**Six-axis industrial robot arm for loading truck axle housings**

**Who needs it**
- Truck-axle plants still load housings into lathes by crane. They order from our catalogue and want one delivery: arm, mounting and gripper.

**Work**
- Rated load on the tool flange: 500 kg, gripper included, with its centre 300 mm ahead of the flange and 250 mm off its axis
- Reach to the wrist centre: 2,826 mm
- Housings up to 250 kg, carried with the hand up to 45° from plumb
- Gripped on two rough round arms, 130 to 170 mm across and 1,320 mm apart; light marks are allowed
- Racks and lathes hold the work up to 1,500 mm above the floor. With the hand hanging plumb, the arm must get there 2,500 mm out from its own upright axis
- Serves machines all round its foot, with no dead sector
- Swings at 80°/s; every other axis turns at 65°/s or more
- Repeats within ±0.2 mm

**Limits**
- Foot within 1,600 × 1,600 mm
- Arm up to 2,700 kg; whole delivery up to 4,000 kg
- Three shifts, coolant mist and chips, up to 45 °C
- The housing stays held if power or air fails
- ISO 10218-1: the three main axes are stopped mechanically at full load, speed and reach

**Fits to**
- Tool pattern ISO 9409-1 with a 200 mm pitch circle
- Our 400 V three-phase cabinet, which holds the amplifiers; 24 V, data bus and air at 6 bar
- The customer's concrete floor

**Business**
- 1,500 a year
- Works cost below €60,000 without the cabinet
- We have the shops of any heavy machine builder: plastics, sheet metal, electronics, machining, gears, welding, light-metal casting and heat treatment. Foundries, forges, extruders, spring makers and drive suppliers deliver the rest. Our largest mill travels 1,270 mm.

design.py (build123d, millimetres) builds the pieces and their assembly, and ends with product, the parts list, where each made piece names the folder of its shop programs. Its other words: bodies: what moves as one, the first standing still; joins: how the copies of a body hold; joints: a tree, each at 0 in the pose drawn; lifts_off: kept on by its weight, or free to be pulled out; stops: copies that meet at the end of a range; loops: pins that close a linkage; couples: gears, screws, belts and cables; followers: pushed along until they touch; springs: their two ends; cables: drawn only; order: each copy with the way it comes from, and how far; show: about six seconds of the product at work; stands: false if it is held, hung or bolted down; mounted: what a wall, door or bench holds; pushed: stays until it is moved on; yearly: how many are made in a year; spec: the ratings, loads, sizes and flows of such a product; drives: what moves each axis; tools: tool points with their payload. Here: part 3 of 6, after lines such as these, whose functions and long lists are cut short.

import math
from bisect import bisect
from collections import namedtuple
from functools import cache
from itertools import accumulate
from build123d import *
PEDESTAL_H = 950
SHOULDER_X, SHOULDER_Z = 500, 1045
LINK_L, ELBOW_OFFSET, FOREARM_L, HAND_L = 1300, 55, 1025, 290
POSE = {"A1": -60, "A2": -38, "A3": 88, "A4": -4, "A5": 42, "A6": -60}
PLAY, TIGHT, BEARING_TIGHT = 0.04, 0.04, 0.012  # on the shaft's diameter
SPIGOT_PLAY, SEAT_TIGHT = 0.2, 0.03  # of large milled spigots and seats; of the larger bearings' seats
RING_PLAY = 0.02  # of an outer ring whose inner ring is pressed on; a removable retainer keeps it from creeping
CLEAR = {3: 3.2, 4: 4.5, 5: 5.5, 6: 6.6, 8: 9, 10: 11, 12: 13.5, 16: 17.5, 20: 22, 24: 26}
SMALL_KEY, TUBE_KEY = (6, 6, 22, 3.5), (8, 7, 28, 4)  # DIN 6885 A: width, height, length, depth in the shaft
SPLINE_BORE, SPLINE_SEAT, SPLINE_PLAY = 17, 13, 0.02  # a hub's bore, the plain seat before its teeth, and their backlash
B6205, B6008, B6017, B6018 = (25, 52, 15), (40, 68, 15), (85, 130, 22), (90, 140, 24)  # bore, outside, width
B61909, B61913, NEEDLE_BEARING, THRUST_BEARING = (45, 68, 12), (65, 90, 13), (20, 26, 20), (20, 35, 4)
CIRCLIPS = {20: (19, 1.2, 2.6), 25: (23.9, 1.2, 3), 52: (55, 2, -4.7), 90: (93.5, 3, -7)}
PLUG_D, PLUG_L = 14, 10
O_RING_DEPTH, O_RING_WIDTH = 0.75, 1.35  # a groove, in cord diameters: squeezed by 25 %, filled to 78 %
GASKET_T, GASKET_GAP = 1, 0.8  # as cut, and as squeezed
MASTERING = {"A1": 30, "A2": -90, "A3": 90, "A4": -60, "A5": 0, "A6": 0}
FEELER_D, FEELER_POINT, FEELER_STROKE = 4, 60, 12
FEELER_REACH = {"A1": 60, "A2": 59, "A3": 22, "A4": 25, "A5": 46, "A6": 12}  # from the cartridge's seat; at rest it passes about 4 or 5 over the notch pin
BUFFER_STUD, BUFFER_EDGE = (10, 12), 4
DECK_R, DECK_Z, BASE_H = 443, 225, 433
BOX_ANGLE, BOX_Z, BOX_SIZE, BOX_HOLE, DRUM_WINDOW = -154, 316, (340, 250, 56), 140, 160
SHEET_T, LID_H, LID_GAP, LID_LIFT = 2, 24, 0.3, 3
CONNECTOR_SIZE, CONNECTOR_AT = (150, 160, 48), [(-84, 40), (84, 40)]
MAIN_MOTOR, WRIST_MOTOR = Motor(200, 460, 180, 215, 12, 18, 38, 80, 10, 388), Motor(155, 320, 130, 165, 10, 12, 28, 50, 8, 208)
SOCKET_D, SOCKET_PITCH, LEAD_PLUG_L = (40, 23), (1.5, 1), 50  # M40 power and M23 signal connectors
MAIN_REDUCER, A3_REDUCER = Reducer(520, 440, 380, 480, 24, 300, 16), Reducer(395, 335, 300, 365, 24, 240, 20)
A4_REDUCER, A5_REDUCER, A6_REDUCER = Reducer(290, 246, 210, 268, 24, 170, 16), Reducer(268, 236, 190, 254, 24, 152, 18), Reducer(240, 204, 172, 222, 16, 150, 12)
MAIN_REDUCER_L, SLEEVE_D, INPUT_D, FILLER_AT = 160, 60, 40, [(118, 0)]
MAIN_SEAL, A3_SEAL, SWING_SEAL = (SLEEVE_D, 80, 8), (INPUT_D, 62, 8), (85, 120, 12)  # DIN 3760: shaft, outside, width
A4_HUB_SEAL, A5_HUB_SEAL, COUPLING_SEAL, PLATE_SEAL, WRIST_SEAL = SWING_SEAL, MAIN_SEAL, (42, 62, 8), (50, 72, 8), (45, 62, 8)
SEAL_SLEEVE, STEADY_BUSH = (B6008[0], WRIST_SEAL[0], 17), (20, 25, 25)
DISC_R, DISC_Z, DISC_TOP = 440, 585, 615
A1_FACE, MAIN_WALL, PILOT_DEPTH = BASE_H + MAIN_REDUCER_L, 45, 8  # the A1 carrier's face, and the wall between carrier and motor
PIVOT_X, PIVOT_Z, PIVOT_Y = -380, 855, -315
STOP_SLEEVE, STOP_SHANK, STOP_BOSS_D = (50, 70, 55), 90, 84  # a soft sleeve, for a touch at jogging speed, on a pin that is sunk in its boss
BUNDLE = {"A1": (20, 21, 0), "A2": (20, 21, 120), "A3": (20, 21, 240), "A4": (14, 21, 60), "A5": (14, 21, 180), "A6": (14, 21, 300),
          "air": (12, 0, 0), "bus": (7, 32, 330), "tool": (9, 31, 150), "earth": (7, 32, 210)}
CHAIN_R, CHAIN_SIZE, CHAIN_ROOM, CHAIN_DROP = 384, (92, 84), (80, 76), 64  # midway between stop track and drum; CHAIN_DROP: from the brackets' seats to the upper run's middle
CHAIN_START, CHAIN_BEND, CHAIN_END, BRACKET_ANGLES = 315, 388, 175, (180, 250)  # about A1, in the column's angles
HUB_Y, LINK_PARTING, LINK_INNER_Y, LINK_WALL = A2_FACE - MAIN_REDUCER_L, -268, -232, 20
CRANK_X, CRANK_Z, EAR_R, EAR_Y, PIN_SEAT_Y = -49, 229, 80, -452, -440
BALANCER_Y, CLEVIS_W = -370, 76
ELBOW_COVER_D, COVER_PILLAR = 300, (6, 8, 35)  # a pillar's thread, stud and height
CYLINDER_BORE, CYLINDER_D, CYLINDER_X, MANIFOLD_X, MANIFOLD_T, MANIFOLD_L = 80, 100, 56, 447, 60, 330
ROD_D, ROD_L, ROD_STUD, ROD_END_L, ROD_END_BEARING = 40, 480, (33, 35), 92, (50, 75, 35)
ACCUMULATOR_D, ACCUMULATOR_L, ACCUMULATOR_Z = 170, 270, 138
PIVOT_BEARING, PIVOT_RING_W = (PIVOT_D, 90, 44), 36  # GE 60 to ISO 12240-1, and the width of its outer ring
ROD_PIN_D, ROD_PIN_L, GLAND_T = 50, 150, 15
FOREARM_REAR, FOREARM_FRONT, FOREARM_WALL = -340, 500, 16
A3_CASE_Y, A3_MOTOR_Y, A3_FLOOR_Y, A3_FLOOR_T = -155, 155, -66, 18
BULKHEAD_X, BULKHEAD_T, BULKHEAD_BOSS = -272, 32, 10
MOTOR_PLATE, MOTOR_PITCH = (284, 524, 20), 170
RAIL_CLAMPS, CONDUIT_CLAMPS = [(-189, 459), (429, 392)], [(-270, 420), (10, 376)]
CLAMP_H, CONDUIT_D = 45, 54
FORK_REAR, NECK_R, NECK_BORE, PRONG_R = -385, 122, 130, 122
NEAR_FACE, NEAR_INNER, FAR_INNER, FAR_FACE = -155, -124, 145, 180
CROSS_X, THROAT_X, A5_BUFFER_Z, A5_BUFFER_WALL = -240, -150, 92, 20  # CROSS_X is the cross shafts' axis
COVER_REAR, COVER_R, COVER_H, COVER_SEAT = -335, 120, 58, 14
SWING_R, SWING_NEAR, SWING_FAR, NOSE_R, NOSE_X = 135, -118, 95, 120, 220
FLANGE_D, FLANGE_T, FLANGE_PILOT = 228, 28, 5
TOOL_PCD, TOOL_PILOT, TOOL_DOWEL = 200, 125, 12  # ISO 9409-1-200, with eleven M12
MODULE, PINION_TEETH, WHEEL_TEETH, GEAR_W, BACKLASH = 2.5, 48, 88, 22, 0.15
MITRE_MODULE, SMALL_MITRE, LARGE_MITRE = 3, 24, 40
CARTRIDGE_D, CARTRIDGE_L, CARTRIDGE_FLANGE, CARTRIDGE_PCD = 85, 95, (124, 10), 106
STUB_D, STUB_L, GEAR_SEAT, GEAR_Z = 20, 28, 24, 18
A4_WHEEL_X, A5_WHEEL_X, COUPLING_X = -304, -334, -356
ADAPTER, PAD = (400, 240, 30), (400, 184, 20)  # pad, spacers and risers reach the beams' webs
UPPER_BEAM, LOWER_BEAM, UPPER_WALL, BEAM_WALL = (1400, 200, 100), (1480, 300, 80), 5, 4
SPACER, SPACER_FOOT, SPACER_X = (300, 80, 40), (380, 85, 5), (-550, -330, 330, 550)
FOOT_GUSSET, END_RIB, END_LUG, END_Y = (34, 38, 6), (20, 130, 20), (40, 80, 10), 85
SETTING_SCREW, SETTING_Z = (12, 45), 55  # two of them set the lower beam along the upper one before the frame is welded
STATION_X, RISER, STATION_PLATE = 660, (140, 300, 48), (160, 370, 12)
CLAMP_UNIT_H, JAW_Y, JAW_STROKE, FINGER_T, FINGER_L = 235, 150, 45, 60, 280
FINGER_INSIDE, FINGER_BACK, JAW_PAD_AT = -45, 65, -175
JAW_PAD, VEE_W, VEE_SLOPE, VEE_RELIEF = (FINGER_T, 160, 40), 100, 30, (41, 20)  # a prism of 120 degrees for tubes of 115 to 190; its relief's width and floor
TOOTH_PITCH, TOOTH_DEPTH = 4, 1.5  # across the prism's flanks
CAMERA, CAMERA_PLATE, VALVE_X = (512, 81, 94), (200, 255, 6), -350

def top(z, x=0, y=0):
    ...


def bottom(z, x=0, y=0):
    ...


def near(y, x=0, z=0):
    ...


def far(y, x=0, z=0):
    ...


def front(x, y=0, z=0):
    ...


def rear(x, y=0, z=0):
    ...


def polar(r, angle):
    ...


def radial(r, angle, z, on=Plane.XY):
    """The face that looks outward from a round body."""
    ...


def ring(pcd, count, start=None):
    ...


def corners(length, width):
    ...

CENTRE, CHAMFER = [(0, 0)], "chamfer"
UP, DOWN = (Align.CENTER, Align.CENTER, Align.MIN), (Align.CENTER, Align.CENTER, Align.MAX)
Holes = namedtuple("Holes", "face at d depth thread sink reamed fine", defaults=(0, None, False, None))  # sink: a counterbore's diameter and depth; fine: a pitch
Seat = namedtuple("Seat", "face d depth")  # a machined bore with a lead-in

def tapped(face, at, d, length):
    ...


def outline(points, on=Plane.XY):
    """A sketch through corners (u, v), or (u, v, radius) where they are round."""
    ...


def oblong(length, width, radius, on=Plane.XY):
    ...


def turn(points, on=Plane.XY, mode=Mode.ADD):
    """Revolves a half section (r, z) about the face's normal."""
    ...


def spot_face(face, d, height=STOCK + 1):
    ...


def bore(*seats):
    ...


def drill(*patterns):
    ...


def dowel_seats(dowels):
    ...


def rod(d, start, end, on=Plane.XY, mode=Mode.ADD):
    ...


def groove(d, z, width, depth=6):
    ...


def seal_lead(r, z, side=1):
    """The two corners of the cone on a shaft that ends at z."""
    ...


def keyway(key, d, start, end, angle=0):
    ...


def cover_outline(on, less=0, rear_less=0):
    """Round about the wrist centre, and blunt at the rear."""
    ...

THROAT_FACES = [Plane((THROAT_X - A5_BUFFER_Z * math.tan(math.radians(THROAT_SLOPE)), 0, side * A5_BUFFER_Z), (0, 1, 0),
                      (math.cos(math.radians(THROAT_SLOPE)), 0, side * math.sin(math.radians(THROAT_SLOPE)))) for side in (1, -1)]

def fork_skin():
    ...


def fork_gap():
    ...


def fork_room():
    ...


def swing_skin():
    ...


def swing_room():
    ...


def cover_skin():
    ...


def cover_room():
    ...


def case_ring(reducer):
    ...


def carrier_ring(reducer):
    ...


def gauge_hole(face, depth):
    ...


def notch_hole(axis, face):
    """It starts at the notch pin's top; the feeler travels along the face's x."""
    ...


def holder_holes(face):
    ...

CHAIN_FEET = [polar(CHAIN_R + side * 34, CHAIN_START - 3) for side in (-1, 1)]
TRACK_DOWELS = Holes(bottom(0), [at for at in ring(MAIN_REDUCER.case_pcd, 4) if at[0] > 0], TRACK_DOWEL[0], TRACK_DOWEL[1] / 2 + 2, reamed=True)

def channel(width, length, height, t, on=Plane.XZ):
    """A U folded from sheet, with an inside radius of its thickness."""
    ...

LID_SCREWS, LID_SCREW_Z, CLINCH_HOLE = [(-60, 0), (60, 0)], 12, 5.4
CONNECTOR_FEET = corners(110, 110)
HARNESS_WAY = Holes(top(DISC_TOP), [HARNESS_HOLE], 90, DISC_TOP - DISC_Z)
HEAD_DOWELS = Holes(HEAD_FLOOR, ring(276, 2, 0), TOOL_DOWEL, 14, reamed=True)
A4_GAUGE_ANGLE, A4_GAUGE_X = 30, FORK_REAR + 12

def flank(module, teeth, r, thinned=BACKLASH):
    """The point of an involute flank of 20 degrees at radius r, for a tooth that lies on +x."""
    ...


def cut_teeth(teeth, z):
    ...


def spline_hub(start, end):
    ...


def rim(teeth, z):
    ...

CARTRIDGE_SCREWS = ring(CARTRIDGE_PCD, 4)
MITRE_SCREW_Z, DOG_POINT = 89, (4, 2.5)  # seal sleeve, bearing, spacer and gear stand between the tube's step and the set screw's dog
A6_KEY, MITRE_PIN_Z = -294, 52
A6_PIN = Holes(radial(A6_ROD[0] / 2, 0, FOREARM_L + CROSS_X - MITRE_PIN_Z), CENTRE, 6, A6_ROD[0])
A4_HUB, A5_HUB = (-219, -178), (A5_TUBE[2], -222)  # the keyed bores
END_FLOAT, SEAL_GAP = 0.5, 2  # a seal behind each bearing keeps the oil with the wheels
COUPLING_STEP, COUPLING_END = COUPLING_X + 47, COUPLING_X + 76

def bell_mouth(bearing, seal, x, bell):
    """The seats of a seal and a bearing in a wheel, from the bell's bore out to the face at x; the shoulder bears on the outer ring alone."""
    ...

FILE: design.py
def make_a4_wheel():
    """Its bell runs in the bulkhead, and carries the A5 wheel."""
    journal, hub, collar, step = (B6018[0] + BEARING_TIGHT) / 2, A4_HUB_SEAL[0] / 2, BULKHEAD_X, BULKHEAD_X + B6018[2]
    with BuildPart() as wheel:
        turn([*rim(WHEEL_TEETH, A4_WHEEL_X), (51, A4_WHEEL_X + GEAR_W), (51, collar), (journal, collar), (journal, step, CHAMFER), (hub, step),
              *seal_lead(hub, A4_HUB[1]), (30, A4_HUB[1], CHAMFER), (30, A4_HUB[0]), (35, A4_HUB[0]), *bell_mouth(B61913, A5_HUB_SEAL, A4_WHEEL_X, 35)])
        cut_teeth(WHEEL_TEETH, A4_WHEEL_X)
        keyway(TUBE_KEY, 60, *A4_HUB)
    return wheel.part


def make_a5_wheel():
    """Its bell reaches over the A6 coupling."""
    journal, hub, collar, step = (B61913[0] + BEARING_TIGHT) / 2, A5_HUB_SEAL[0] / 2, A4_WHEEL_X, A4_WHEEL_X + B61913[2]
    with BuildPart() as wheel:
        turn([*rim(WHEEL_TEETH, A5_WHEEL_X), (36, A5_WHEEL_X + GEAR_W), (36, collar), (journal, collar), (journal, step, CHAMFER), (hub, step),
              *seal_lead(hub, A5_HUB[1]), (20, A5_HUB[1], CHAMFER), (20, A5_HUB[0]), (24, A5_HUB[0]), *bell_mouth(B61909, COUPLING_SEAL, A5_WHEEL_X, 24)])
        cut_teeth(WHEEL_TEETH, A5_WHEEL_X)
        keyway(TUBE_KEY, 40, *A5_HUB)
    return wheel.part


def make_coupling():
    """Joins the A6 motor to its shaft."""
    r, journal, collar, step = (WRIST_MOTOR.shaft + PLAY / 2) / 2, (B61909[0] + BEARING_TIGHT) / 2, A5_WHEEL_X - END_FLOAT, A5_WHEEL_X + B61909[2]
    tail, nose = PLATE_SEAL[0] / 2, COUPLING_SEAL[0] / 2
    with BuildPart() as sleeve:
        turn([(r, COUPLING_X, CHAMFER), *seal_lead(tail, COUPLING_X, -1)[::-1], (tail, collar), (journal, collar), (journal, step, CHAMFER), (nose, step),
              *seal_lead(nose, COUPLING_END), (STUB_D / 2, COUPLING_END, CHAMFER), (STUB_D / 2, COUPLING_STEP), (r, COUPLING_STEP)])
        keyway(TUBE_KEY, WRIST_MOTOR.shaft, COUPLING_X, COUPLING_END, 180)
        keyway(SMALL_KEY, STUB_D, COUPLING_STEP, COUPLING_END)
    return sleeve.part


# A pinion slides over its motor's key. A screw in the shaft's centre thread (DIN 332 DS M10) clamps it to the shaft's shoulder, so no force passes the motor's bearings
PINION_X, PINION_BORE, PINION_HUB = FOREARM_REAR - MOTOR_PLATE[2] + 4, WRIST_MOTOR.shaft + PLAY / 2, 50
PINION_SCREW, PINION_WASHER, PINION_RECESS = (10, 25), (10.5, 36, 5), 38
PINION_SEAT = FOREARM_REAR - MOTOR_PLATE[2] + WRIST_MOTOR.shaft_l + 1  # the washer stays clear of the shaft's end
SHAFT_THREAD = tapped(bottom(-WRIST_MOTOR.shaft_l), CENTRE, PINION_SCREW[0], 22)


def pinion(x, step):
    """Its teeth begin at x; within the diameter step, its face is sunk or raised to the washer's seat."""
    r, hub = PINION_BORE / 2, PINION_HUB / 2
    turn([(r, PINION_X, CHAMFER), (hub, PINION_X, CHAMFER), (hub, x), *rim(PINION_TEETH, x), (step / 2, x + GEAR_W), (step / 2, PINION_SEAT), (r, PINION_SEAT)])
    cut_teeth(PINION_TEETH, x)
    keyway(TUBE_KEY, WRIST_MOTOR.shaft, PINION_X, PINION_SEAT)


def make_a4_pinion():
    with BuildPart() as gear:
        pinion(A4_WHEEL_X, PINION_RECESS)
    return gear.part


def make_a5_pinion():
    with BuildPart() as gear:
        pinion(A5_WHEEL_X, PINION_HUB)
    return gear.part

# ======== Wrist housings
COVER_SCREWS = [polar(COVER_R - 18, angle) for angle in range(-90, 91, 36)] + [(x, side * v) for x, v in ((-40, 102), (-120, 102), (-210, 102), (-320, 45)) for side in (-1, 1)]
A5_GAUGE_AT = polar(COVER_R - 18, 90)  # on the near side, a gauge cartridge takes the place of this screw
FORK_SIDES = (near(NEAR_FACE), far(FAR_FACE))
NECK_SEAT = Seat(rear(FORK_REAR), NECK_BORE, 56)
NECK_RING = tapped(rear(FORK_REAR), carrier_ring(A4_REDUCER), 12, 28)
FORK_PLUGS = Holes(front(-172), [(0, 52), (0, -52)], PLUG_D, 32, 32)
THROAT_HOLES = [tapped(face, CENTRE, 6, 9) for face in THROAT_FACES]


def side_seats(face):
    return [Seat(Plane(face.location * Pos(x, 0)), CARTRIDGE_D, 36) for x in (CROSS_X, 0)]


def side_holes(face):
    cover_screws = [at for at in COVER_SCREWS if (face, at) != (FORK_SIDES[0], A5_GAUGE_AT)]
    return [tapped(face, cover_screws, 8, 19), tapped(face, [(x + u, v) for x in (CROSS_X, 0) for u, v in CARTRIDGE_SCREWS], 6, 13),
            Holes(face, [(CROSS_X / 2, 0)], STUB_D, 21, reamed=True)]


def oil_ways(face):  # from the mitre gears' room to the cover's
    return Holes(face, [(CROSS_X, 78), (CROSS_X, -78)], 8.5, 40, sink=(14, 8))


PRONG_RING = Holes(far(FAR_FACE), carrier_ring(A5_REDUCER), CLEAR[12], FAR_FACE - FAR_INNER)
A5_GAUGE = gauge_hole(near(NEAR_FACE, *A5_GAUGE_AT), NEAR_INNER - NEAR_FACE)
A4_NOTCH = notch_hole("A4", radial(NECK_R, A4_GAUGE_ANGLE - MASTERING["A4"], A4_GAUGE_X, front(0)))  # on the back, where the neck has its full radius


def make_fork():
    with BuildPart() as fork:
        add(fork_skin())
        add([fork_gap(), fork_room()], mode=Mode.SUBTRACT)
        for face in (front(FORK_REAR), far(NEAR_FACE), near(FAR_FACE)):
            split(bisect_by=face)
        spot_face(near(FAR_INNER), 200)
        bore(NECK_SEAT)
        for face in FORK_SIDES:
            bore(*side_seats(face))
            ways = oil_ways(face)
            drill(*side_holes(face), ways)
            with Locations(face.offset(-ways.sink[1])), Locations(*ways.at):
                Cone(2, ways.sink[0] / 2, 3, align=DOWN, mode=Mode.SUBTRACT)
        drill(NECK_RING, PRONG_RING, FORK_PLUGS, *THROAT_HOLES, A5_GAUGE, A4_NOTCH)
    return fork.part


COVER_HOLES = Holes(top(COVER_H), COVER_SCREWS, CLEAR[8], COVER_H, sink=(15, COVER_H - COVER_SEAT))


@cache
def make_wrist_cover():
    with BuildPart() as cover:
        add(cover_skin())
        add(cover_room(), mode=Mode.SUBTRACT)
        split(bisect_by=top(0))
        drill(COVER_HOLES)
    return cover.part


@cache
def make_cover_gasket():
    with BuildPart() as gasket:
        extrude(cover_outline(Plane.XY), GASKET_T)
        extrude(cover_outline(Plane.XY, 27, 26), GASKET_T, mode=Mode.SUBTRACT)
        drill(Holes(top(GASKET_T), COVER_SCREWS, CLEAR[8], GASKET_T))
    return gasket.part


SWING_SEATS = {
    "A5 reducer": Seat(far(SWING_FAR), A5_REDUCER.body, 52), "bearing": Seat(near(SWING_NEAR), B6017[1] - SEAT_TIGHT, B6017[2]),
    "seal": Seat(near(SWING_NEAR + B6017[2]), *SWING_SEAL[1:]),
    "A6 reducer": Seat(front(NOSE_X), A6_REDUCER.body, NOSE_X + NEAR_FACE), "cartridge": Seat(front(-NEAR_FACE), CARTRIDGE_D, 28)}
SWING_HOLES = {
    "A5 reducer": tapped(far(SWING_FAR), case_ring(A5_REDUCER), 8, 18), "A6 reducer": tapped(front(NOSE_X), case_ring(A6_REDUCER), 8, 18),
    "cartridge": tapped(front(-NEAR_FACE), CARTRIDGE_SCREWS, 6, 13), "fixture": Holes(near(SWING_NEAR + 3), ring(194, 4), PLUG_D, 18, 18)}  # the last are plugged for good
SWING_PLUGS = [Holes(radial(SWING_R, angle, -40, far(0)), CENTRE, PLUG_D, 19, 19) for angle in (100, -100)]  # filler and drain, in the open between the prongs
A5_NOTCH = notch_hole("A5", Plane(near(SWING_NEAR + 3).location * Rot(Z=MASTERING["A5"]) * Pos(A5_GAUGE_AT)))
A6_GAUGE_ANGLE, A6_GAUGE_DEPTH = -45, 16  # behind the flange's face
A6_GAUGE_FACE = radial(NOSE_R, A6_GAUGE_ANGLE, HAND_L - A6_GAUGE_DEPTH, front(0))


def make_swing_housing():
    with BuildPart() as housing:
        add(swing_skin())
        add(swing_room(), mode=Mode.SUBTRACT)
        split(bisect_by=rear(NOSE_X))
        spot_face(far(SWING_FAR), 2 * SWING_R + 4, 30)
        spot_face(near(SWING_NEAR), 162)
        bore(*SWING_SEATS.values())
        drill(*SWING_HOLES.values(), *SWING_PLUGS, A5_NOTCH, holder_holes(A6_GAUGE_FACE))
    return housing.part


TOOL_SCREWS, TOOL_PIN = ring(TOOL_PCD, 12, 0)[1:], ring(TOOL_PCD, 12, 0)[:1]  # ISO 9409-1-200
FLANGE_HOLES = [Holes(top(0), carrier_ring(A6_REDUCER), CLEAR[10], FLANGE_T, sink=(18, 11)), tapped(top(0), TOOL_SCREWS, 12, 21), Holes(top(0), TOOL_PIN, TOOL_DOWEL, 14, reamed=True)]
A6_NOTCH = notch_hole("A6", radial(FLANGE_D / 2, A6_GAUGE_ANGLE - 90 - MASTERING["A6"], -A6_GAUGE_DEPTH))


def make_tool_flange():
    r, back, pilot = FLANGE_D / 2, -FLANGE_T - FLANGE_PILOT, A6_REDUCER.carrier / 2
    with BuildPart() as flange:
        turn([(50, -8), (50, -FLANGE_T), (pilot, -FLANGE_T), (pilot, back, CHAMFER), (r, back, CHAMFER), (r, 0, CHAMFER), (TOOL_PILOT / 2, 0, CHAMFER), (TOOL_PILOT / 2, -8)])
        drill(*FLANGE_HOLES, A6_NOTCH)
    return flange.part


# ======== Gripper
FRAME_SCREWS, FRAME_DOWELS, FINGER_DOWELS = corners(280, 160) + corners(360, 160), [(-160, 0), (160, 0)], [(0, -20), (-30, -50)]
UNIT_SCREWS, FINGER_SCREWS, JAW_PAD_SCREWS = corners(110, 340), [(-30, -20), (30, -20), (30, -50)], [(u, v) for u in (-14, 14) for v in (-65, 0, 65)]
CAMERA_SCREWS, VALVE_SCREWS = corners(150, 50), corners(156, 32)
ADAPTER_HOLES = [Holes(bottom(-ADAPTER[2]), TOOL_SCREWS, CLEAR[12], ADAPTER[2], sink=(26, 15.5)), Holes(bottom(-ADAPTER[2]), FRAME_SCREWS, CLEAR[12], ADAPTER[2]),
                 Holes(top(0), TOOL_PIN, TOOL_DOWEL, 14, reamed=True), Holes(bottom(-ADAPTER[2]), FRAME_DOWELS, TOOL_DOWEL, 14, reamed=True)]
PAD_HOLES = [Holes(top(PAD[2]), FRAME_SCREWS, 12, PAD[2], PAD[2]), Holes(top(PAD[2]), FRAME_DOWELS, TOOL_DOWEL, 14, reamed=True)]
VALVE_HOLES = Holes(top(UPPER_BEAM[2] / 2, VALVE_X), VALVE_SCREWS, 4, UPPER_WALL, UPPER_WALL)
LEDGE, TOE = JAW_PAD_AT - JAW_PAD[1] / 2, FINGER_INSIDE - JAW_PAD[2]  # the prism stands on the toe, whose corner is relieved for the cutter
FINGER_OUTLINE = [(-120, 0), (-120, -14), (FINGER_INSIDE, -75, 12), (FINGER_INSIDE, LEDGE - 12, 11), (FINGER_INSIDE - 23, LEDGE - 12, 11), (FINGER_INSIDE - 23, LEDGE),
                  (TOE, LEDGE), (TOE, -FINGER_L), (FINGER_BACK - 25, -FINGER_L), (FINGER_BACK, -FINGER_L + 25), (FINGER_BACK, 0)]
JAW_PAD_FACE, FINGER_BACK_FACE = (Plane((x, JAW_PAD_AT, FINGER_T / 2), (0, 0, 1), (side, 0, 0)) for x, side in ((FINGER_INSIDE, -1), (FINGER_BACK, 1)))
FINGER_HOLES = [Holes(top(FINGER_T), FINGER_SCREWS, CLEAR[12], FINGER_T), Holes(top(FINGER_T), FINGER_DOWELS, TOOL_DOWEL, 14, reamed=True),
                Holes(FINGER_BACK_FACE, JAW_PAD_SCREWS, CLEAR[8], FINGER_BACK - FINGER_INSIDE)]
PAD_WASHER = (8.4, 16, 1.6)
JAW_PAD_HOLES = tapped(bottom(0), JAW_PAD_SCREWS, 8, 23)
VEE_FLANKS = [Plane(Rot(Z=angle) * Pos(0, VEE_W / 2, JAW_PAD[2]) * Rot(X=VEE_SLOPE)) for angle in (0, 180)]  # from the upper edge, with y uphill
FLANK_L = (VEE_W - VEE_RELIEF[0]) / 2 / math.cos(math.radians(VEE_SLOPE))
TOOTH_GAPS = range((TOOTH_PITCH - FINGER_T) // 2, FINGER_T // 2, TOOTH_PITCH)


def make_adapter():
    with BuildPart() as plate:
        extrude(oblong(*ADAPTER[:2], 15), -ADAPTER[2])
        turn([(0, 0), ((TOOL_PILOT - SPIGOT_PLAY) / 2, 0), ((TOOL_PILOT - SPIGOT_PLAY) / 2, 6, CHAMFER), (0, 6)])
        drill(*ADAPTER_HOLES[:3])
        dowel_seats(ADAPTER_HOLES[3])
    return plate.part


def hollow_section(width, height, length, on, wall=BEAM_WALL):
    extrude(oblong(width, height, 2 * wall, on), length / 2, both=True)
    extrude(oblong(width - 2 * wall, height - 2 * wall, wall, on), length / 2, both=True, mode=Mode.SUBTRACT)


def make_frame_pad():
    with BuildPart() as pad:
        extrude(oblong(*PAD[:2], 10), PAD[2])
        drill(*PAD_HOLES)
    return pad.part


def make_upper_beam():
    with BuildPart() as beam:
        hollow_section(*UPPER_BEAM[1:], UPPER_BEAM[0], Plane.YZ, UPPER_WALL)
        drill(VALVE_HOLES)
    return beam.part


def make_lower_beam():
    with BuildPart() as beam:
        hollow_section(*LOWER_BEAM[1:], LOWER_BEAM[0], Plane.YZ)
    return beam.part


@cache
def make_beam_spacer():
    with BuildPart() as spacer:
        hollow_section(*SPACER[1:], SPACER[0], Plane.YZ)
    return spacer.part


@cache
def make_spacer_foot():
    with BuildPart() as foot:
        extrude(oblong(*SPACER_FOOT[:2], 5), SPACER_FOOT[2])
    return foot.part


@cache
def make_foot_gusset():
    reach, drop, t = FOOT_GUSSET
    with BuildPart() as gusset:
        extrude(outline([(0, 0), (0, -drop), (t, -drop), (reach, -t), (reach, 0)]), t)
    return gusset.part


@cache
def make_end_rib():
    with BuildPart() as rib:
        Box(*END_RIB, align=UP)
    return rib.part


SETTING_HOLE = Holes(top(END_LUG[2]), [(0, SETTING_Z - END_LUG[1] / 2)], SETTING_SCREW[0], END_LUG[2], END_LUG[2])


@cache
def make_end_lug():
    with BuildPart() as lug:
        Box(*END_LUG, align=UP)
        drill(SETTING_HOLE)
    return lug.part


def end_cap(beam):
    """It leaves half the wall free for the weld."""
    extrude(oblong(beam[1] - BEAM_WALL, beam[2] - BEAM_WALL, 7), BEAM_WALL)


@cache
def make_upper_beam_cap():
    with BuildPart() as cap:
        end_cap(UPPER_BEAM)
    return cap.part


@cache
def make_lower_beam_cap():
    with BuildPart() as cap:
        end_cap(LOWER_BEAM)
    return cap.part


@cache
def make_station_riser():
    with BuildPart() as riser:
        hollow_section(*RISER, Plane.XY)
    return riser.part


@cache
def make_station_plate():
    with BuildPart() as plate:
        extrude(oblong(*STATION_PLATE[:2], 8), STATION_PLATE[2])
        drill(Holes(top(STATION_PLATE[2]), UNIT_SCREWS, CLEAR[12], STATION_PLATE[2]))
    return plate.part


CAMERA_DROP = (CAMERA[2] - CAMERA_PLATE[1]) / 2


def make_camera_plate():
    with BuildPart() as plate:
        extrude(oblong(*CAMERA_PLATE[:2], 6), CAMERA_PLATE[2])
        drill(Holes(top(CAMERA_PLATE[2], 0, CAMERA_DROP), CAMERA_SCREWS, CLEAR[6], CAMERA_PLATE[2]))
    return plate.part


@cache
def make_finger():
    with BuildPart() as finger:
        extrude(outline(FINGER_OUTLINE), FINGER_T)
        drill(FINGER_HOLES[0], FINGER_HOLES[2])
        dowel_seats(FINGER_HOLES[1])
    return finger.part


@cache
def make_jaw_pad():
    """With 4 kN on each of four prisms, the work's 2.7 kN must grow to 9.2 to wedge them open, even with no friction.
    Along the beam the hardened teeth hold 5.5 kN wet, against 2 kN from A1's swing."""
    width, _, height = JAW_PAD
    half = [(VEE_RELIEF[0] / 2, VEE_RELIEF[1]), (VEE_RELIEF[0] / 2, height - polar(FLANK_L, VEE_SLOPE)[1]), (VEE_W / 2, height)]
    with BuildPart() as gap:
        extrude(outline([(0, -TOOTH_DEPTH), (TOOTH_DEPTH + 0.2, 0.2), (-TOOTH_DEPTH - 0.2, 0.2)], near(4)), FLANK_L + 6)
    with BuildPart() as pad:
        Box(*JAW_PAD, align=UP)
        extrude(outline(half + [(-y, z) for y, z in half[::-1]], Plane.YZ), width / 2, both=True, mode=Mode.SUBTRACT)
        with Locations(*VEE_FLANKS), Locations(*[(x, 0) for x in TOOTH_GAPS]):
            add(gap.part, mode=Mode.SUBTRACT)
        drill(JAW_PAD_HOLES)
    return pad.part


# ======== Bought drives
def octagon(width, cut, on):
    a, b = width / 2, width / 2 - cut
    return outline([(a, b), (b, a), (-b, a), (-a, b), (-a, -b), (-b, -a), (b, -a), (a, -b)], on)


def motor_rooms(motor):
    """Rotor, brake, resolver and front bearing: diameter, from, to."""
    return [(motor.square * 0.55, 30, motor.length - 125), (motor.square * 0.7, motor.length - 112, motor.length - 62), (motor.shaft + 42, motor.length - 45, motor.length - 18),
            (motor.shaft + 44, 2, 20)]


def motor_sockets(motor):
    """The mouths of the power and the resolver socket: angled on the main motors, straight on the wrist's."""
    x, y, z = -motor.square / 2 - 26, motor.square / 6, motor.socket_z
    return [top(z + 45, x, side * y) if motor == MAIN_MOTOR else rear(x, side * y, z) for side in (1, -1)]


@cache
def make_motor(motor):
    """Housing and stator; z = 0 is the flange, and the shaft points down."""
    size, cap = motor.square - 8, motor.length - 58
    with BuildPart() as case:
        extrude(octagon(size, 12, top(motor.flange)), cap - motor.flange)
        with Locations(*[(u, v, motor.flange) for u, v in corners(size, size)]):
            Box(size - motor.pcd * 0.707 + 26, size - motor.pcd * 0.707 + 26, motor.length, align=UP, mode=Mode.SUBTRACT)
        extrude(octagon(motor.square, 14, Plane.XY), motor.flange)
        extrude(octagon(size - 6, size / 3.6, top(cap)), 50)
        rod(size * 0.55, cap + 50, motor.length)
        rod(motor.spigot - SPIGOT_PLAY, -3.5, 0)
        for face, d in zip(motor_sockets(motor), SOCKET_D):
            rod(d, -45, 0, face)
            if motor == MAIN_MOTOR:
                extrude(oblong(d + 4, d + 4, 8, front(face.origin.X - d / 2 - 2, face.origin.Y, motor.socket_z)), d / 2 + 40)
        rod(motor.shaft + 7.1, -3.5, motor.length - 12, mode=Mode.SUBTRACT)
        for room in motor_rooms(motor):
            rod(*room, mode=Mode.SUBTRACT)
        drill(Holes(top(motor.flange), ring(motor.pcd, 4), CLEAR[motor.screw], motor.flange))
    return case.part


@cache
def make_rotor(motor):
    d, start, end = motor_rooms(motor)[0]
    with BuildPart() as rotor:
        rod(motor.shaft + 7, -4, motor.length - 16)
        rod(d - 2, start + 0.1, end - 0.1)
        turn([(0, -motor.shaft_l), (motor.shaft / 2, -motor.shaft_l, CHAMFER), (motor.shaft / 2, 0), (0, 0)])
        with BuildSketch(radial(motor.shaft / 2 - 2, 0, -motor.shaft_l / 2 - 2)):
            SlotOverall(motor.shaft_l - 14, motor.key, rotation=90)
        extrude(amount=5)
        if motor == WRIST_MOTOR:
            drill(SHAFT_THREAD)
    return rotor.part


@cache
def make_motor_ring(motor, room):  # the brake or the resolver
    d, start, end = motor_rooms(motor)[room]
    with BuildPart() as part:
        rod(d, start, end)
        rod(motor.shaft + 8, start, end, mode=Mode.SUBTRACT)
    return part.part


@cache
def make_motor_bearing(motor):
    d, start, end = motor_rooms(motor)[3]
    with BuildPart() as part:
        rod(d - 0.06, start + 0.05, end - 0.05)
        rod(motor.shaft + 7.06, start, end, mode=Mode.SUBTRACT)
    return part.part


@cache
def make_plug(d):
    """Its nut goes over the socket's thread."""
    with BuildPart() as plug:
        turn([(0, 0), (d / 2, 0), (d / 2, -10), (d / 2 + 3, -10, CHAMFER), (d / 2 + 3, 14, CHAMFER), (d / 2, 14), (d / 2, LEAD_PLUG_L - 10), (0.35 * d, LEAD_PLUG_L), (0, LEAD_PLUG_L)])
    return plug.part


# Along each reducer's axis, from the carrier's face: the case's body, its flange, the main bearings, and the carrier's far end
REDUCER_LEVELS = {MAIN_REDUCER: ((-170, -14), (-MAIN_REDUCER_L, -110), (-135, -45), -165, 16), A3_REDUCER: ((-150, -12), (-66, -34), (-120, -40), -145, 12),
                  A4_REDUCER: ((-128, -4), (-50, -15), (-103, -25), -123, 10), A5_REDUCER: ((-101, -10), (-50, -25), (-79, -25), -97, 8),
                  A6_REDUCER: ((-88, -8), (-42, -17), (-70, -20), -88, 8)}
CARRIER_THREADS = {MAIN_REDUCER: (20, 40), A3_REDUCER: (16, 32), A5_REDUCER: (12, 24), A6_REDUCER: (10, 22)}
CARRIER_BORES = {MAIN_REDUCER: [(SLEEVE_D + 2, -50, 0), (INPUT_D + 0.1, -165, 0), (52.1, -160.1, -139.9)], A3_REDUCER: [(INPUT_D + 0.1, -145, -5.9)],
                 A4_REDUCER: [(76.1, -123, -19.9), (86.1, -80.1, -39.9), (WRIST_SEAL[1], -20, 0), (B6008[1] + RING_PLAY, -7, 8)],
                 A5_REDUCER: [(CARTRIDGE_D, -61, 0), (33, -97, -61), (44.1, -90.1, -63.9)],
                 A6_REDUCER: [(33, -88, -80), (44.1, -80.1, -49.9)]}
# O-rings (bore, cord) in the faces that close a reducer's oil in
CASE_RINGS = {MAIN_REDUCER: (450, 3), A3_REDUCER: (340, 3), A5_REDUCER: (238, 2), A6_REDUCER: (207, 2)}
CARRIER_RINGS = {MAIN_REDUCER: (262, 3), A4_REDUCER: (140, 2), A5_REDUCER: (172, 2)}


def face_groove(size, z, side):
    inside, cord = size
    groove(inside + cord - O_RING_WIDTH * cord, z if side > 0 else z - O_RING_DEPTH * cord, O_RING_DEPTH * cord, O_RING_WIDTH * cord)


def make_reducer_case(reducer):
    case, flange, bearings, end, screw = REDUCER_LEVELS[reducer]
    with BuildPart() as part:
        turn([(reducer.carrier / 2 + 0.05, case[0]), ((reducer.body - SPIGOT_PLAY) / 2, case[0], CHAMFER), ((reducer.body - SPIGOT_PLAY) / 2, case[1], CHAMFER), (reducer.carrier / 2 + 0.05, case[1])])
        turn([(reducer.body / 2 - 2, flange[0]), (reducer.flange / 2, flange[0], CHAMFER), (reducer.flange / 2, flange[1], CHAMFER), (reducer.body / 2 - 2, flange[1])])
        rod(reducer.carrier + 12.1, bearings[0] - 0.05, bearings[1] + 0.05, mode=Mode.SUBTRACT)
        if reducer in (MAIN_REDUCER, A5_REDUCER):  # the end plate, with oil ways
            rod(reducer.carrier + 1, case[0], end - 0.5)
            drill(Holes(bottom(case[0]), ring(0.8 * reducer.carrier, 6), reducer.carrier / 8, 5))
        drill(Holes(top(flange[1]), case_ring(reducer), CLEAR[screw], flange[1] - flange[0]))
        if reducer == MAIN_REDUCER:  # dowel holes
            drill(TRACK_DOWELS._replace(face=top(flange[1]), at=ring(reducer.case_pcd, 4)))
        if reducer in CASE_RINGS:
            face_groove(CASE_RINGS[reducer], flange[0], 1)
    return part.part


def make_reducer_carrier(reducer):
    _, _, bearings, end, _ = REDUCER_LEVELS[reducer]
    with BuildPart() as part:
        turn([(0, end), ((reducer.carrier - SPIGOT_PLAY) / 2, end), ((reducer.carrier - SPIGOT_PLAY) / 2, 0, CHAMFER), (0, 0)])
        rod(reducer.carrier + 12, *bearings)
        if reducer in CARRIER_THREADS:
            drill(Holes(top(0), carrier_ring(reducer), *CARRIER_THREADS[reducer]))
        else:
            rod(NECK_BORE - SPIGOT_PLAY, 0, 8)
            drill(Holes(bottom(end), carrier_ring(reducer), CLEAR[12], -end, sink=(20, 8)))
        for room in CARRIER_BORES[reducer]:
            rod(*room, mode=Mode.SUBTRACT)
        if reducer in CARRIER_RINGS:
            face_groove(CARRIER_RINGS[reducer], 0, -1)
        if reducer == MAIN_REDUCER:
            drill(Holes(top(0), FILLER_AT, 20, -end))
        if reducer == A3_REDUCER:
            drill(HEAD_DOWELS._replace(face=top(0)))
    return part.part


def motor_sleeve(z):
    """Takes a main motor's keyed shaft; z is the motor's flange."""
    turn([(0, z - 90), (SLEEVE_D / 2, z - 90), (SLEEVE_D / 2, z - 4, CHAMFER), (MAIN_MOTOR.shaft / 2, z - 4, CHAMFER), (MAIN_MOTOR.shaft / 2, z - 82), (0, z - 82)])
    keyway((MAIN_MOTOR.key, 8, 0, 5), MAIN_MOTOR.shaft, z - 82, z)


def make_main_input():
    with BuildPart() as shaft:
        rod(INPUT_D, -165, MAIN_WALL - 85)
        rod(52, -160, -140)
        motor_sleeve(MAIN_WALL)
    return shaft.part


def make_a3_input():  # z = 0 is the motor's flange
    with BuildPart() as shaft:
        rod(INPUT_D, HUB_Y - A3_MOTOR_Y, -85)
        motor_sleeve(0)
    return shaft.part


SET_COLLAR = (STUB_D, 32, 14)  # DIN 705 A
A4_SET_SCREW, MITRE_SET_SCREW, COLLAR_SET_SCREW = radial(38, 90, -137), radial(31, 90, MITRE_SCREW_Z), radial(SET_COLLAR[1] / 2, 90, SET_COLLAR[2] / 2)


def make_a4_input():
    with BuildPart() as sleeve:
        turn([(30, -146, CHAMFER), (38, -146), (38, -80), (43, -80), (43, -40), (38, -40), (38, -20), (23, -20), (23, -85), (30, -85)])
        keyway(TUBE_KEY, 60, -146, -85)
        drill(Holes(A4_SET_SCREW, CENTRE, 6, 9))
    return sleeve.part


def make_a5_input():
    with BuildPart() as sleeve:
        turn([(SPLINE_BORE / 2, -97), (16, -97), (16, -90), (22, -90), (22, -64), (16, -64), (16, -60), (SPLINE_BORE / 2, -60)])
        bore(Seat(top(-60), STUB_D, SPLINE_SEAT))
        spline_hub(-97, -60)
    return sleeve.part


def make_a6_input():
    with BuildPart() as sleeve:
        turn([(SPLINE_BORE / 2, -97), (16, -97), (16, -80), (22, -80), (22, -50), (SPLINE_BORE / 2, -50)])
        bore(Seat(bottom(-97), STUB_D, SPLINE_SEAT))
        spline_hub(-97, -50)
    return sleeve.part


def make_set_collar():
    with BuildPart() as collar:
        add(make_ring(*SET_COLLAR))
        drill(Holes(COLLAR_SET_SCREW, CENTRE, 6, 7))
    return collar.part


@cache
def make_mitre_gear(teeth, face, hole, hub, length, back, key=None):
    """The pitch cones' apex is the origin, and the hub ends at back; it is keyed, splined or pinned"""
    r = MITRE_MODULE * teeth / 2
    cone, root = r * math.sqrt(2), 1.25 * MITRE_MODULE / math.sqrt(2)
    toe, start = 1 - face / cone, back - length
    web = max(r + root + 5, start + 7)
    side = [flank(MITRE_MODULE, teeth * math.sqrt(2), cone + MITRE_MODULE * k) for k in (-1.5, -0.6, 0, 0.5, 1)]
    tooth = [(y, cone - x) for x, y in side] + [(-y, cone - x) for x, y in side[::-1]]
    with BuildPart() as one:
        loft([outline([(u * k, v * k) for u, v in tooth], Plane((r * k, 0, r * k), (0, 1, 0), (1, 0, 1))) for k in (toe, 1)], ruled=True)
    dish = [((r - root) * toe - 2, start), ((r - root) * toe - 2, (r + root) * toe)] if start > (r + root) * toe + 1 else []
    with BuildPart() as gear:
        turn([(hole / 2, start if dish else (r + root) * toe), *dish, ((r - root) * toe, (r + root) * toe), (r - root, r + root), (2 * r - web, web), (hub / 2, web),
              (hub / 2, back), (hole / 2, back, CHAMFER)])
        with PolarLocations(0, teeth):
            add(one.part)
        if key:
            keyway(key, hole, 0, back)
        elif hole == SPLINE_BORE:
            bore(Seat(top(back), STUB_D, SPLINE_SEAT))
            spline_hub(0, back)
        else:
            drill(Holes(radial(hub / 2, 0, MITRE_PIN_Z), CENTRE, A6_PIN.d, hub))
    return gear.part


def make_hollow_mitre_gear():
    with BuildPart() as gear:
        add(make_mitre_gear(LARGE_MITRE, 20, B6008[0], 62, 30, 100, TUBE_KEY))
        drill(Holes(MITRE_SET_SCREW, CENTRE, 6, 12))
    return gear.part


# ======== Standard parts
def socket(z, across, depth):
    with BuildSketch(top(z)) as hexagon:
        RegularPolygon(across / 2, 6, major_radius=False)
    extrude(hexagon.sketch, -depth, mode=Mode.SUBTRACT)


def hexagon(z, across, height):
    with BuildSketch(top(z)) as sketch:
        RegularPolygon(across / 2, 6, major_radius=False)
    extrude(sketch.sketch, height)


@cache
def make_cap_screw(d, length):  # ISO 4762
    head, key = {3: (5.5, 2.5), 4: (7, 3), 6: (10, 5), 8: (13, 6), 10: (16, 8), 12: (18, 10), 16: (24, 14), 20: (30, 17)}[d]
    with BuildPart() as screw:
        turn([(0, -length), (d / 2, -length), (d / 2, 0), (head / 2, 0), (head / 2, 0.9 * d), (head / 2 - 0.1 * d, d), (0, d)])
        socket(d, key, 0.55 * d)
    return screw.part


@cache
def make_button_screw(d, length):  # ISO 7380
    head, key = {4: (7.6, 2.5), 6: (10.5, 4)}[d]
    with BuildPart() as screw:
        turn([(0, -length), (d / 2, -length), (d / 2, 0), (head / 2, 0), (head / 2, 0.1 * d), (0.4 * head, 0.35 * d), (0.24 * head, 0.55 * d), (0, 0.55 * d)])
        socket(0.55 * d, key, 0.35 * d)
    return screw.part


@cache
def make_foot_bolt():  # ISO 4017 M24 x 70
    with BuildPart() as bolt:
        rod(24, -70, 0)
        hexagon(0, 36, 15)
    return bolt.part


@cache
def make_dowel(d, length):  # ISO 2338
    with BuildPart() as pin:
        rod(d, 0, length)
        chamfer(pin.edges().filter_by(GeomType.CIRCLE), d / 10)
    return pin.part


@cache
def make_key(key):  # DIN 6885 A
    with BuildPart() as part:
        with BuildSketch():
            SlotOverall(key[2], key[0], rotation=90)
        extrude(amount=key[1])
    return part.part


@cache
def make_ring(inside, outside, width):
    with BuildPart() as part:
        rod(outside, 0, width)
        rod(inside, 0, width, mode=Mode.SUBTRACT)
    return part.part


def ball_track(bearing):
    """The radius of the balls' circle, and of one ball."""
    return (bearing[0] + bearing[1]) / 4, 0.145 * (bearing[1] - bearing[0])


@cache
def make_race(bearing, inner):
    circle, ball = ball_track(bearing)
    with BuildPart() as race:
        add(make_ring(*((bearing[0], 2 * circle - ball) if inner else (2 * circle + ball, bearing[1])), bearing[2]))
        with Locations(top(bearing[2] / 2)):
            Torus(circle, ball + 0.02, mode=Mode.SUBTRACT)
    return race.part


@cache
def make_balls(bearing):
    circle, ball = ball_track(bearing)
    with BuildPart() as balls:
        with Locations(top(bearing[2] / 2 - 0.6)):
            add(make_ring(2 * circle - 0.6 * ball, 2 * circle + 0.6 * ball, 1.2))
        with Locations(top(bearing[2] / 2)), PolarLocations(circle, int(1.7 * circle / ball), 20):
            Sphere(ball)
    return balls.part


def make_plain_bearing(inner):
    bore_d, outside, width = PIVOT_BEARING if inner else (*PIVOT_BEARING[:2], PIVOT_RING_W)
    with BuildPart() as part:
        with Locations(top(-width / 2)):
            add(make_ring(bore_d, outside, width))
        Sphere(40 if inner else 40.03, mode=Mode.INTERSECT if inner else Mode.SUBTRACT)
    return part.part


def make_seal_sleeve():
    """Larger than the tube, so that the seal's lip touches nothing on its way here"""
    hole, r, width = SEAL_SLEEVE[0] / 2, SEAL_SLEEVE[1] / 2, SEAL_SLEEVE[2]
    with BuildPart() as sleeve:
        turn([(hole, 0), *seal_lead(r, 0, -1)[::-1], (r, width), (hole, width)])
    return sleeve.part


@cache
def make_circlip(d):
    """Widest at its back, with a lug for the pliers on each side of its gap."""
    seat, thickness, width = CIRCLIPS[d]
    with BuildPart() as clip:
        for (size, x), mode in zip(sorted([(seat, 0), (seat + 1.5 * width, -width / 4)], reverse=True), (Mode.ADD, Mode.SUBTRACT)):
            rod(size, 0, thickness, top(0, x), mode)
        extrude(outline([(0, 0), polar(d, -18), polar(d, 18)]), thickness, mode=Mode.SUBTRACT)
        with Locations(*[polar(seat / 2 + 0.8 * width, angle) for angle in (-18, 18)]):
            Cylinder(0.75 * abs(width), thickness, align=UP)
            Hole(1)
    return clip.part


@cache
def make_set_screw():  # ISO 4026 M6 x 8
    with BuildPart() as screw:
        turn([(0, -8), (2.4, -8), (3, -7.4), (3, 0), (0, 0)])
        socket(0, 3, 3)
    return screw.part


def make_mitre_set_screw():  # ISO 4028 M6 x 12, from its tip
    r = (DOG_POINT[0] - PLAY) / 2
    with BuildPart() as screw:
        turn([(0, 0), (r, 0), (r, 3), (2.4, 3), (3, 3.6), (3, 12), (0, 12)])
        socket(12, 3, 3)
    return screw.part


@cache
def make_clinch_nut():
    with BuildPart() as nut:
        turn([(2, -0.9), (CLINCH_HOLE / 2, -0.9), (CLINCH_HOLE / 2, 0), (3.95, 0), (3.95, 2), (2, 2)])
    return nut.part


@cache
def make_cover_pillar():
    d, stud_l, height = COVER_PILLAR
    with BuildPart() as pillar:
        rod(d, -stud_l, 0)
        hexagon(0, 10, height)
        drill(Holes(top(height), CENTRE, d, 2 * d))
    return pillar.part


LUG_T, LUG_L, LUG_H = 3, 38, 10


@cache
def make_earth_lug():
    """Its lead leaves along x."""
    with BuildPart() as lug:
        add(make_ring(8.4, 16, LUG_T))
        extrude(outline([(6, 0), (12, 0), (24, LUG_H - 2), (24, LUG_H + 2), (11, LUG_T), (6, LUG_T)], Plane.XZ), 3.5, both=True)
        rod(9, 22, LUG_L, front(0, 0, LUG_H))
    return lug.part


@cache
def make_lip_seal(shaft, outside, width):
    """The oil is on the side of z = 0; the rubber rim is 0.2 larger than its seat."""
    r, rim_r = shaft / 2, (outside + 0.2) / 2
    with BuildPart() as seal:
        turn([(rim_r, 0), (rim_r, width), (r + 1, width), (r - 0.3, 2), (r + 2.5, 1), (r + 3, width - 2), (outside / 2 - 2, width - 2), (outside / 2 - 2, 0)])
    return seal.part


@cache
def make_o_ring(inside, cord):
    with BuildPart() as seal:
        Torus((inside + cord) / 2, cord / 2)
    return seal.part


@cache
def make_oil_plug():  # DIN 906
    with BuildPart() as plug:
        rod(PLUG_D, -PLUG_L, 0)
        socket(0, 7, 5)
    return plug.part


def gauge_thread(axis):
    return 28 if axis == "A5" else 8


def make_gauge_cartridge(axis):
    """Its feeler is drawn at rest; a dial gauge screwed on in the cap's place pushes it in."""
    reach, head = FEELER_REACH[axis], 30 if axis == "A5" else 11
    with BuildPart() as gauge:
        turn([(0, -reach), (FEELER_D / 2, FEELER_D / 2 / math.tan(math.radians(FEELER_POINT / 2)) - reach), (FEELER_D / 2, 0), (0, 0)])
        rod(6, 6 - reach, 0)
        rod(8, -gauge_thread(axis), 0)
        rod(13, 0, head)
        hexagon(head, 11, 6)
    return gauge.part


@cache
def make_buffer(d, height, stud, stud_l):
    with BuildPart() as buffer:
        turn([(0, -stud_l), (stud / 2, -stud_l), (stud / 2, 0), (d / 2, 0), (d / 2, height, min(d, height) / 5), (0, height)])
    return buffer.part


@cache
def make_crash_buffer(size):
    """A steel tube that folds up between its foot and its cap"""
    r, stud_r = size.d / 2, BUFFER_STUD[0] / 2
    with BuildPart() as buffer:
        turn([(0, -BUFFER_STUD[1]), (stud_r, -BUFFER_STUD[1], CHAMFER), (stud_r, 0), (0.7 * r, 0), (r, 6), (r, size.length, BUFFER_EDGE), (0, size.length)])
        rod(size.d - 6, 8, size.length - BUFFER_EDGE, mode=Mode.SUBTRACT)
        socket(size.length, 10, BUFFER_EDGE)
    return buffer.part


def make_buffer_sleeve():
    return make_ring(STOP_SLEEVE[0] - 0.5, *STOP_SLEEVE[1:])


@cache
def make_conduit_clamp(d=CONDUIT_D):
    """On an M12 stud; the conduit runs along x."""
    with BuildPart() as clamp:
        rod(12, -12, 0)
        rod(32, 0, 16)
        turn([(d / 2, -22), (d / 2 + 11, -22, 4), (d / 2 + 11, 22, 4), (d / 2, 22)], front(0, 0, CLAMP_H))
        with Locations((0, -d / 2 - 14, CLAMP_H), (0, d / 2 + 14, CLAMP_H)):
            Box(30, 14, 22)
    return clamp.part


SPRING_WIRE, SPRING_COILS, SPRING_BORE, HOSE_COLLAR_L = 5, 24, 60, 20
SPRING_SEAT = (SPRING_BORE + TIGHT) / 2  # the end coils grip their spigots
SPRING_L = math.dist(*RAIL_CLAMPS) - 44 - HOSE_COLLAR_L - SPRING_WIRE

def make_spring_holder():
    with BuildPart() as holder:
        add(make_conduit_clamp(CONDUIT_D + 2))
        turn([(CONDUIT_D / 2 + 1, 20), (SPRING_SEAT, 20), (SPRING_SEAT, 60, CHAMFER), (CONDUIT_D / 2 + 1, 60)], front(0, 0, CLAMP_H))
    return holder.part


def make_hose_collar():
    """Grips the tool hose, and presses the spring together as the wrist draws the hose out."""
    with BuildPart() as collar:
        turn([(CONDUIT_D / 2, 0), (38, 0, CHAMFER), (38, HOSE_COLLAR_L, CHAMFER), (SPRING_SEAT, HOSE_COLLAR_L), (SPRING_SEAT, 58, CHAMFER), (CONDUIT_D / 2, 58)])
    return collar.part


def make_hose_spring():
    with BuildPart() as coil:
        path = Edge.make_helix(SPRING_L / SPRING_COILS, SPRING_L, (SPRING_BORE + SPRING_WIRE) / 2)
        with BuildSketch(Plane(path @ 0, z_dir=path % 0)):
            Circle(SPRING_WIRE / 2)
        sweep(path=path, is_frenet=True)
    return coil.part


def chain_joints():
    """A plane across each joint of the A1 cable chain, from the deck, round the bend, to the column's brackets."""
    low, high = DECK_Z + CHAIN_SIZE[1] / 2, DISC_Z + 2 - CHAIN_DROP
    bend = (high - low) / 2
    run = lambda start, end, links: [start + (end - start) * k / links for k in range(links + 1)]
    joints = ([(angle, low, 0) for angle in run(CHAIN_START, CHAIN_BEND, 6)]
              + [(CHAIN_BEND + math.degrees(polar(bend, rise)[1] / CHAIN_R), low + bend - polar(bend, rise)[0], rise) for rise in run(0, 180, 6)[1:-1]]
              + [(angle, high, 180) for angle in run(CHAIN_BEND, CHAIN_END, 19)])
    return [Plane(Rot(Z=angle) * Pos(CHAIN_R, 0, z) * Rot(X=rise - 90)) for angle, z, rise in joints]


def make_cable_chain():
    joints = chain_joints()
    with BuildPart() as chain:
        loft([outline(corners(*CHAIN_SIZE), joint) for joint in joints], ruled=True)
        loft([outline(corners(*CHAIN_ROOM), joint) for joint in joints], ruled=True, mode=Mode.SUBTRACT)
        with Locations(*joints[1:-1]):  # open between the cross bars
            Box(CHAIN_ROOM[0] - 8, CHAIN_SIZE[1] + 16, 36, mode=Mode.SUBTRACT)
        with Locations(Rot(Z=CHAIN_START) * Pos(CHAIN_R, -15, DECK_Z)):
            Box(CHAIN_SIZE[0] - 4, 50, 3, align=UP)
        drill(Holes(top(DECK_Z + 3), CHAIN_FEET, CLEAR[8], 3))
    return chain.part


@cache
def make_chain_bracket():
    """On an M12 stud; the chain runs along x."""
    web = CHAIN_DROP - CHAIN_SIZE[1] / 2 - 6
    with BuildPart() as bracket:
        rod(12, -12, 0)
        rod(32, 0, web)
        channel(CHAIN_SIZE[0] + 14, 30, CHAIN_SIZE[1] - 16, 3, front(0, 0, web))
    return bracket.part


def make_harness_grommet():
    with BuildPart() as grommet:
        turn([(0, -3), (52, -3), (52, 0), (HARNESS_WAY.d / 2 + 1, 0), (HARNESS_WAY.d / 2 + 1, 22, CHAMFER), (0, 22)])
        drill(*(Holes(top(22), [polar(r, angle)], d, 25) for d, r, angle in BUNDLE.values()))
    return grommet.part


def make_box_grommet():
    r = BOX_HOLE / 2
    with BuildPart() as grommet:
        turn([(r - 3, -2), (r + 5, -2), (r + 5, 0), (r, 0), (r, SHEET_T), (r + 5, SHEET_T), (r + 5, SHEET_T + 2), (r - 3, SHEET_T + 2)])
    return grommet.part


@cache
def make_cable_gland():
    with BuildPart() as gland:
        turn([(0, -8), (6, -8), (6, 5.5), (8.35, 5.5), (8.35, 16), (6, 22), (0, 22)])
        hexagon(0, 15, 3.5)
        rod(7, -8, 22, mode=Mode.SUBTRACT)
    return gland.part


@cache
def make_connector():
    length, width, height = CONNECTOR_SIZE
    with BuildPart() as housing:
        extrude(oblong(length, width, 10), height)
        fillet(housing.edges().group_by(Axis.Z)[-1], 5)
        with Locations((length / 2, -45, 22), (length / 2, 45, 22)):
            Box(14, 24, 30)
        for at in corners(length - 20, width - 24):  # the screws of its cover
            rod(10, 0, 3, top(height, *at))
            rod(4, 0, 3, top(height, *at), Mode.SUBTRACT)
        rod(116, 0, height - 6, mode=Mode.SUBTRACT)
        drill(Holes(bottom(0), CONNECTOR_FEET, 4, 10))
    return housing.part


@cache
def make_accumulator():
    r = ACCUMULATOR_D / 2
    with BuildPart() as vessel:
        turn([(0, -18), (13.5, -18), (13.5, 0), (20, 0), (20, 25), (r, 25, 60), (r, ACCUMULATOR_L, 60), (0, ACCUMULATOR_L)])
        hexagon(2, 46, 16)
        hexagon(ACCUMULATOR_L, 24, 10)
        turn([(0, -18), (6, -18), (6, 35), (r - 10, 35, 50), (r - 10, ACCUMULATOR_L - 10, 50), (0, ACCUMULATOR_L - 10)], mode=Mode.SUBTRACT)
    return vessel.part


def make_pressure_gauge():
    with BuildPart() as gauge:
        turn([(0, -12), (PLUG_D / 2, -12), (PLUG_D / 2, 12), (31.5, 12, 4), (31.5, 42), (28, 42), (28, 39), (0, 39)])
        hexagon(0, 19, 12)
    return gauge.part


def make_filling_valve():
    with BuildPart() as valve:
        rod(PLUG_D, -12, 0)
        hexagon(0, 22, 10)
        rod(20, 10, 38)
    return valve.part


def make_rod_end():
    """The pin lies along z, the rod toward -x."""
    with BuildPart() as eye:
        rod(123, -15, 15)
        rod(61, -ROD_END_L, -48, front(0))
        rod(ROD_END_BEARING[1], -15, 15, mode=Mode.SUBTRACT)
        drill(Holes(rear(-ROD_END_L), CENTRE, ROD_STUD[0], ROD_STUD[1] + 4))
    return eye.part


def make_bellows(length):
    """Its collars are clipped to the gland's nose and to the rod, and are drawn as squeezed."""
    folds, inner, outer, wall, nose, neck = 9, 32, 54, 3.5, 29.5, ROD_D / 2 - 0.5
    step = (length - 26) / folds
    zigzag = [(outer if k % 2 else inner, 17 + k * step / 2) for k in range(2 * folds + 1)]
    with BuildPart() as boot:
        turn([(inner + 1, 0), (inner + 1, 12), *zigzag, (inner, length), (neck, length), (neck, length - 8), *[(r - wall, z) for r, z in zigzag[::-1]], (nose, 15.5), (nose, 0)])
    return boot.part


@cache
def make_clamp_unit():
    """A pneumatic parallel gripper: the cylinder above, the jaws' T-slot below."""
    with BuildPart() as unit:
        extrude(oblong(150, 366, 10), -120)
        extrude(oblong(176, 440, 8, top(-120)), 120 - CLAMP_UNIT_H)
        with Locations((0, 0, -CLAMP_UNIT_H)):
            Box(70.2, 440, 20, align=UP, mode=Mode.SUBTRACT)
        with Locations((0, 0, 19.9 - CLAMP_UNIT_H)):
            Box(110.2, 2 * (JAW_Y + JAW_STROKE + 10), 30.2, align=UP, mode=Mode.SUBTRACT)
        for side in (-1, 1):  # air ports and the two switches
            rod(16, 0, 14, front(75, side * 60, -60))
            with Locations((-92, side * 150, -160)):
                Box(8, 24, 70)
        with Locations((-79, 0, -108)):  # the rail for their leads
            Box(8, 340, 10)
        for face in (near(-220, 0, -182), far(220, 0, -182)):  # the guide's end covers, with their screws
            extrude(oblong(70, 58, 4, face), 3)
            for at in corners(54, 42):
                rod(8, 3, 5, Plane(face.location * Pos(at)))
        drill(Holes(top(0), UNIT_SCREWS, 12, 26))
    return unit.part


@cache
def make_base_jaw():
    """z = 0 is the unit's underside, y = 0 the finger's screws' middle."""
    with BuildPart() as jaw:
        with Locations((0, -55, 20)):
            Box(110, 130, 30, align=UP)
            Box(70, 130, 24, align=DOWN)
        with Locations((-15, -55, 35)):  # the two racks pass each other
            Box(30, 130, 15, align=UP, mode=Mode.SUBTRACT)
        with Locations((15, -JAW_Y - 20, 36)):
            Box(28, 110, 14, align=UP)
        with Locations((20, -27, -2)):
            Box(100, 186, 18, align=DOWN)
        with Locations((50, 0, -20)):
            Box(40, 100, 70, align=DOWN)
        drill(Holes(front(FINGER_T / 2 + 32, 0, -20), FINGER_SCREWS, 12, 32), Holes(front(FINGER_T / 2 + 14, 0, -20), FINGER_DOWELS, TOOL_DOWEL, 14))
    return jaw.part


def make_camera():
    """Its back is z = 0; it looks toward -y."""
    with BuildPart() as camera:
        extrude(oblong(CAMERA[0], CAMERA[2], 10), CAMERA[1])
        for x in (-200, 0, 200):
            rod(44, -3, 0, near(-CAMERA[2] / 2, x, CAMERA[1] / 2), Mode.SUBTRACT)
        rod(16, 0, 14, far(CAMERA[2] / 2, -150, CAMERA[1] / 2))
        extrude(oblong(50, 56, 4, top(CAMERA[1], -30, 12)), -8, mode=Mode.SUBTRACT)  # the service socket's recess
        drill(Holes(bottom(0), CAMERA_SCREWS, 6, 12))
    return camera.part


HOSE_GLAND = Plane((90, 85, 95), z_dir=(0.65, 0.6, 0.45))


def make_valve_terminal():
    with BuildPart() as terminal:
        rod(CONDUIT_D + 12, -90, 0, HOSE_GLAND)
        extrude(octagon(CONDUIT_D + 20, 22, HOSE_GLAND), -20)  # the hose's union nut
        extrude(oblong(180, 130, 6), 8)
        extrude(oblong(128, 130, 6), 85)
        drill(Holes(top(8), VALVE_SCREWS, CLEAR[4], 8))
    return terminal.part


# ======== The links' frames
PEDESTAL = Rot(Z=-POSE["A1"])
COLUMN = Pos(0, 0, PEDESTAL_H)
BASE = COLUMN * PEDESTAL
LINK = COLUMN * Pos(SHOULDER_X, 0, SHOULDER_Z) * Rot(Y=POSE["A2"])
FOREARM = LINK * Pos(LINK_L, 0, 0) * Rot(Y=POSE["A3"]) * Pos(0, 0, -ELBOW_OFFSET)
SHAFTS = FOREARM * Rot(X=POSE["A4"])
FORK = SHAFTS * Pos(FOREARM_L, 0, 0)
SWING = FORK * Rot(Y=POSE["A5"])
GRIPPER = SWING * Pos(HAND_L, 0, 0) * Rot(X=POSE["A6"]) * Rot(Y=-90)
FLANGE = GRIPPER * Rot(X=180)
PIVOT = COLUMN * Pos(PIVOT_X, BALANCER_Y, PIVOT_Z)
SPAN = (LINK * Pos(CRANK_X, BALANCER_Y, CRANK_Z)).position - PIVOT.position
CYLINDER = PIVOT * Rot(Y=-math.degrees(math.atan2(SPAN.Z, SPAN.X)))
ROD_X = SPAN.length - ROD_END_L - ROD_L
BELLOWS_X = MANIFOLD_X + MANIFOLD_T + GLAND_T
BELLOWS_L = round(ROD_X + ROD_L - BELLOWS_X - 1)

# ======== Each copy's place and body, in the order of assembly
PLACES, BODIES = {}, {"base": []}
COUPLED = ("A5 rotor", "A6 idler", "A6 cross shaft", "A6 shaft")


def on(frame, face, lift=0, turned=0):
    return frame * face.location * Pos(0, 0, lift) * Rot(Z=turned)


def spread(frame, face, at, lift=0):
    return [on(frame, face, lift) * Pos(u, v) for u, v in at]


def heads(frame, holes, lift=0):
    """Where the screws of a pattern bear."""
    return spread(frame, holes.face, holes.at, lift - (holes.sink[1] if holes.sink else 0))


def point(frame, x=0, y=0, z=0):
    return [round(v, 4) for v in (frame * Pos(x, y, z)).position]


def way(frame, x=0, y=0, z=1):
    return [round(v, 7) for v in ((frame * Pos(x, y, z)).position - frame.position).normalized()]


def copy(name, body_name, *places):
    known = PLACES.setdefault(name, [])
    names = [f"{name}-{len(known) + k + 1}" for k in range(len(places))]
    known += places
    BODIES.setdefault(body_name, []).extend(names)
    return names


def each(name):
    return [f"{name}-{k + 1}" for k in range(len(PLACES[name]))]
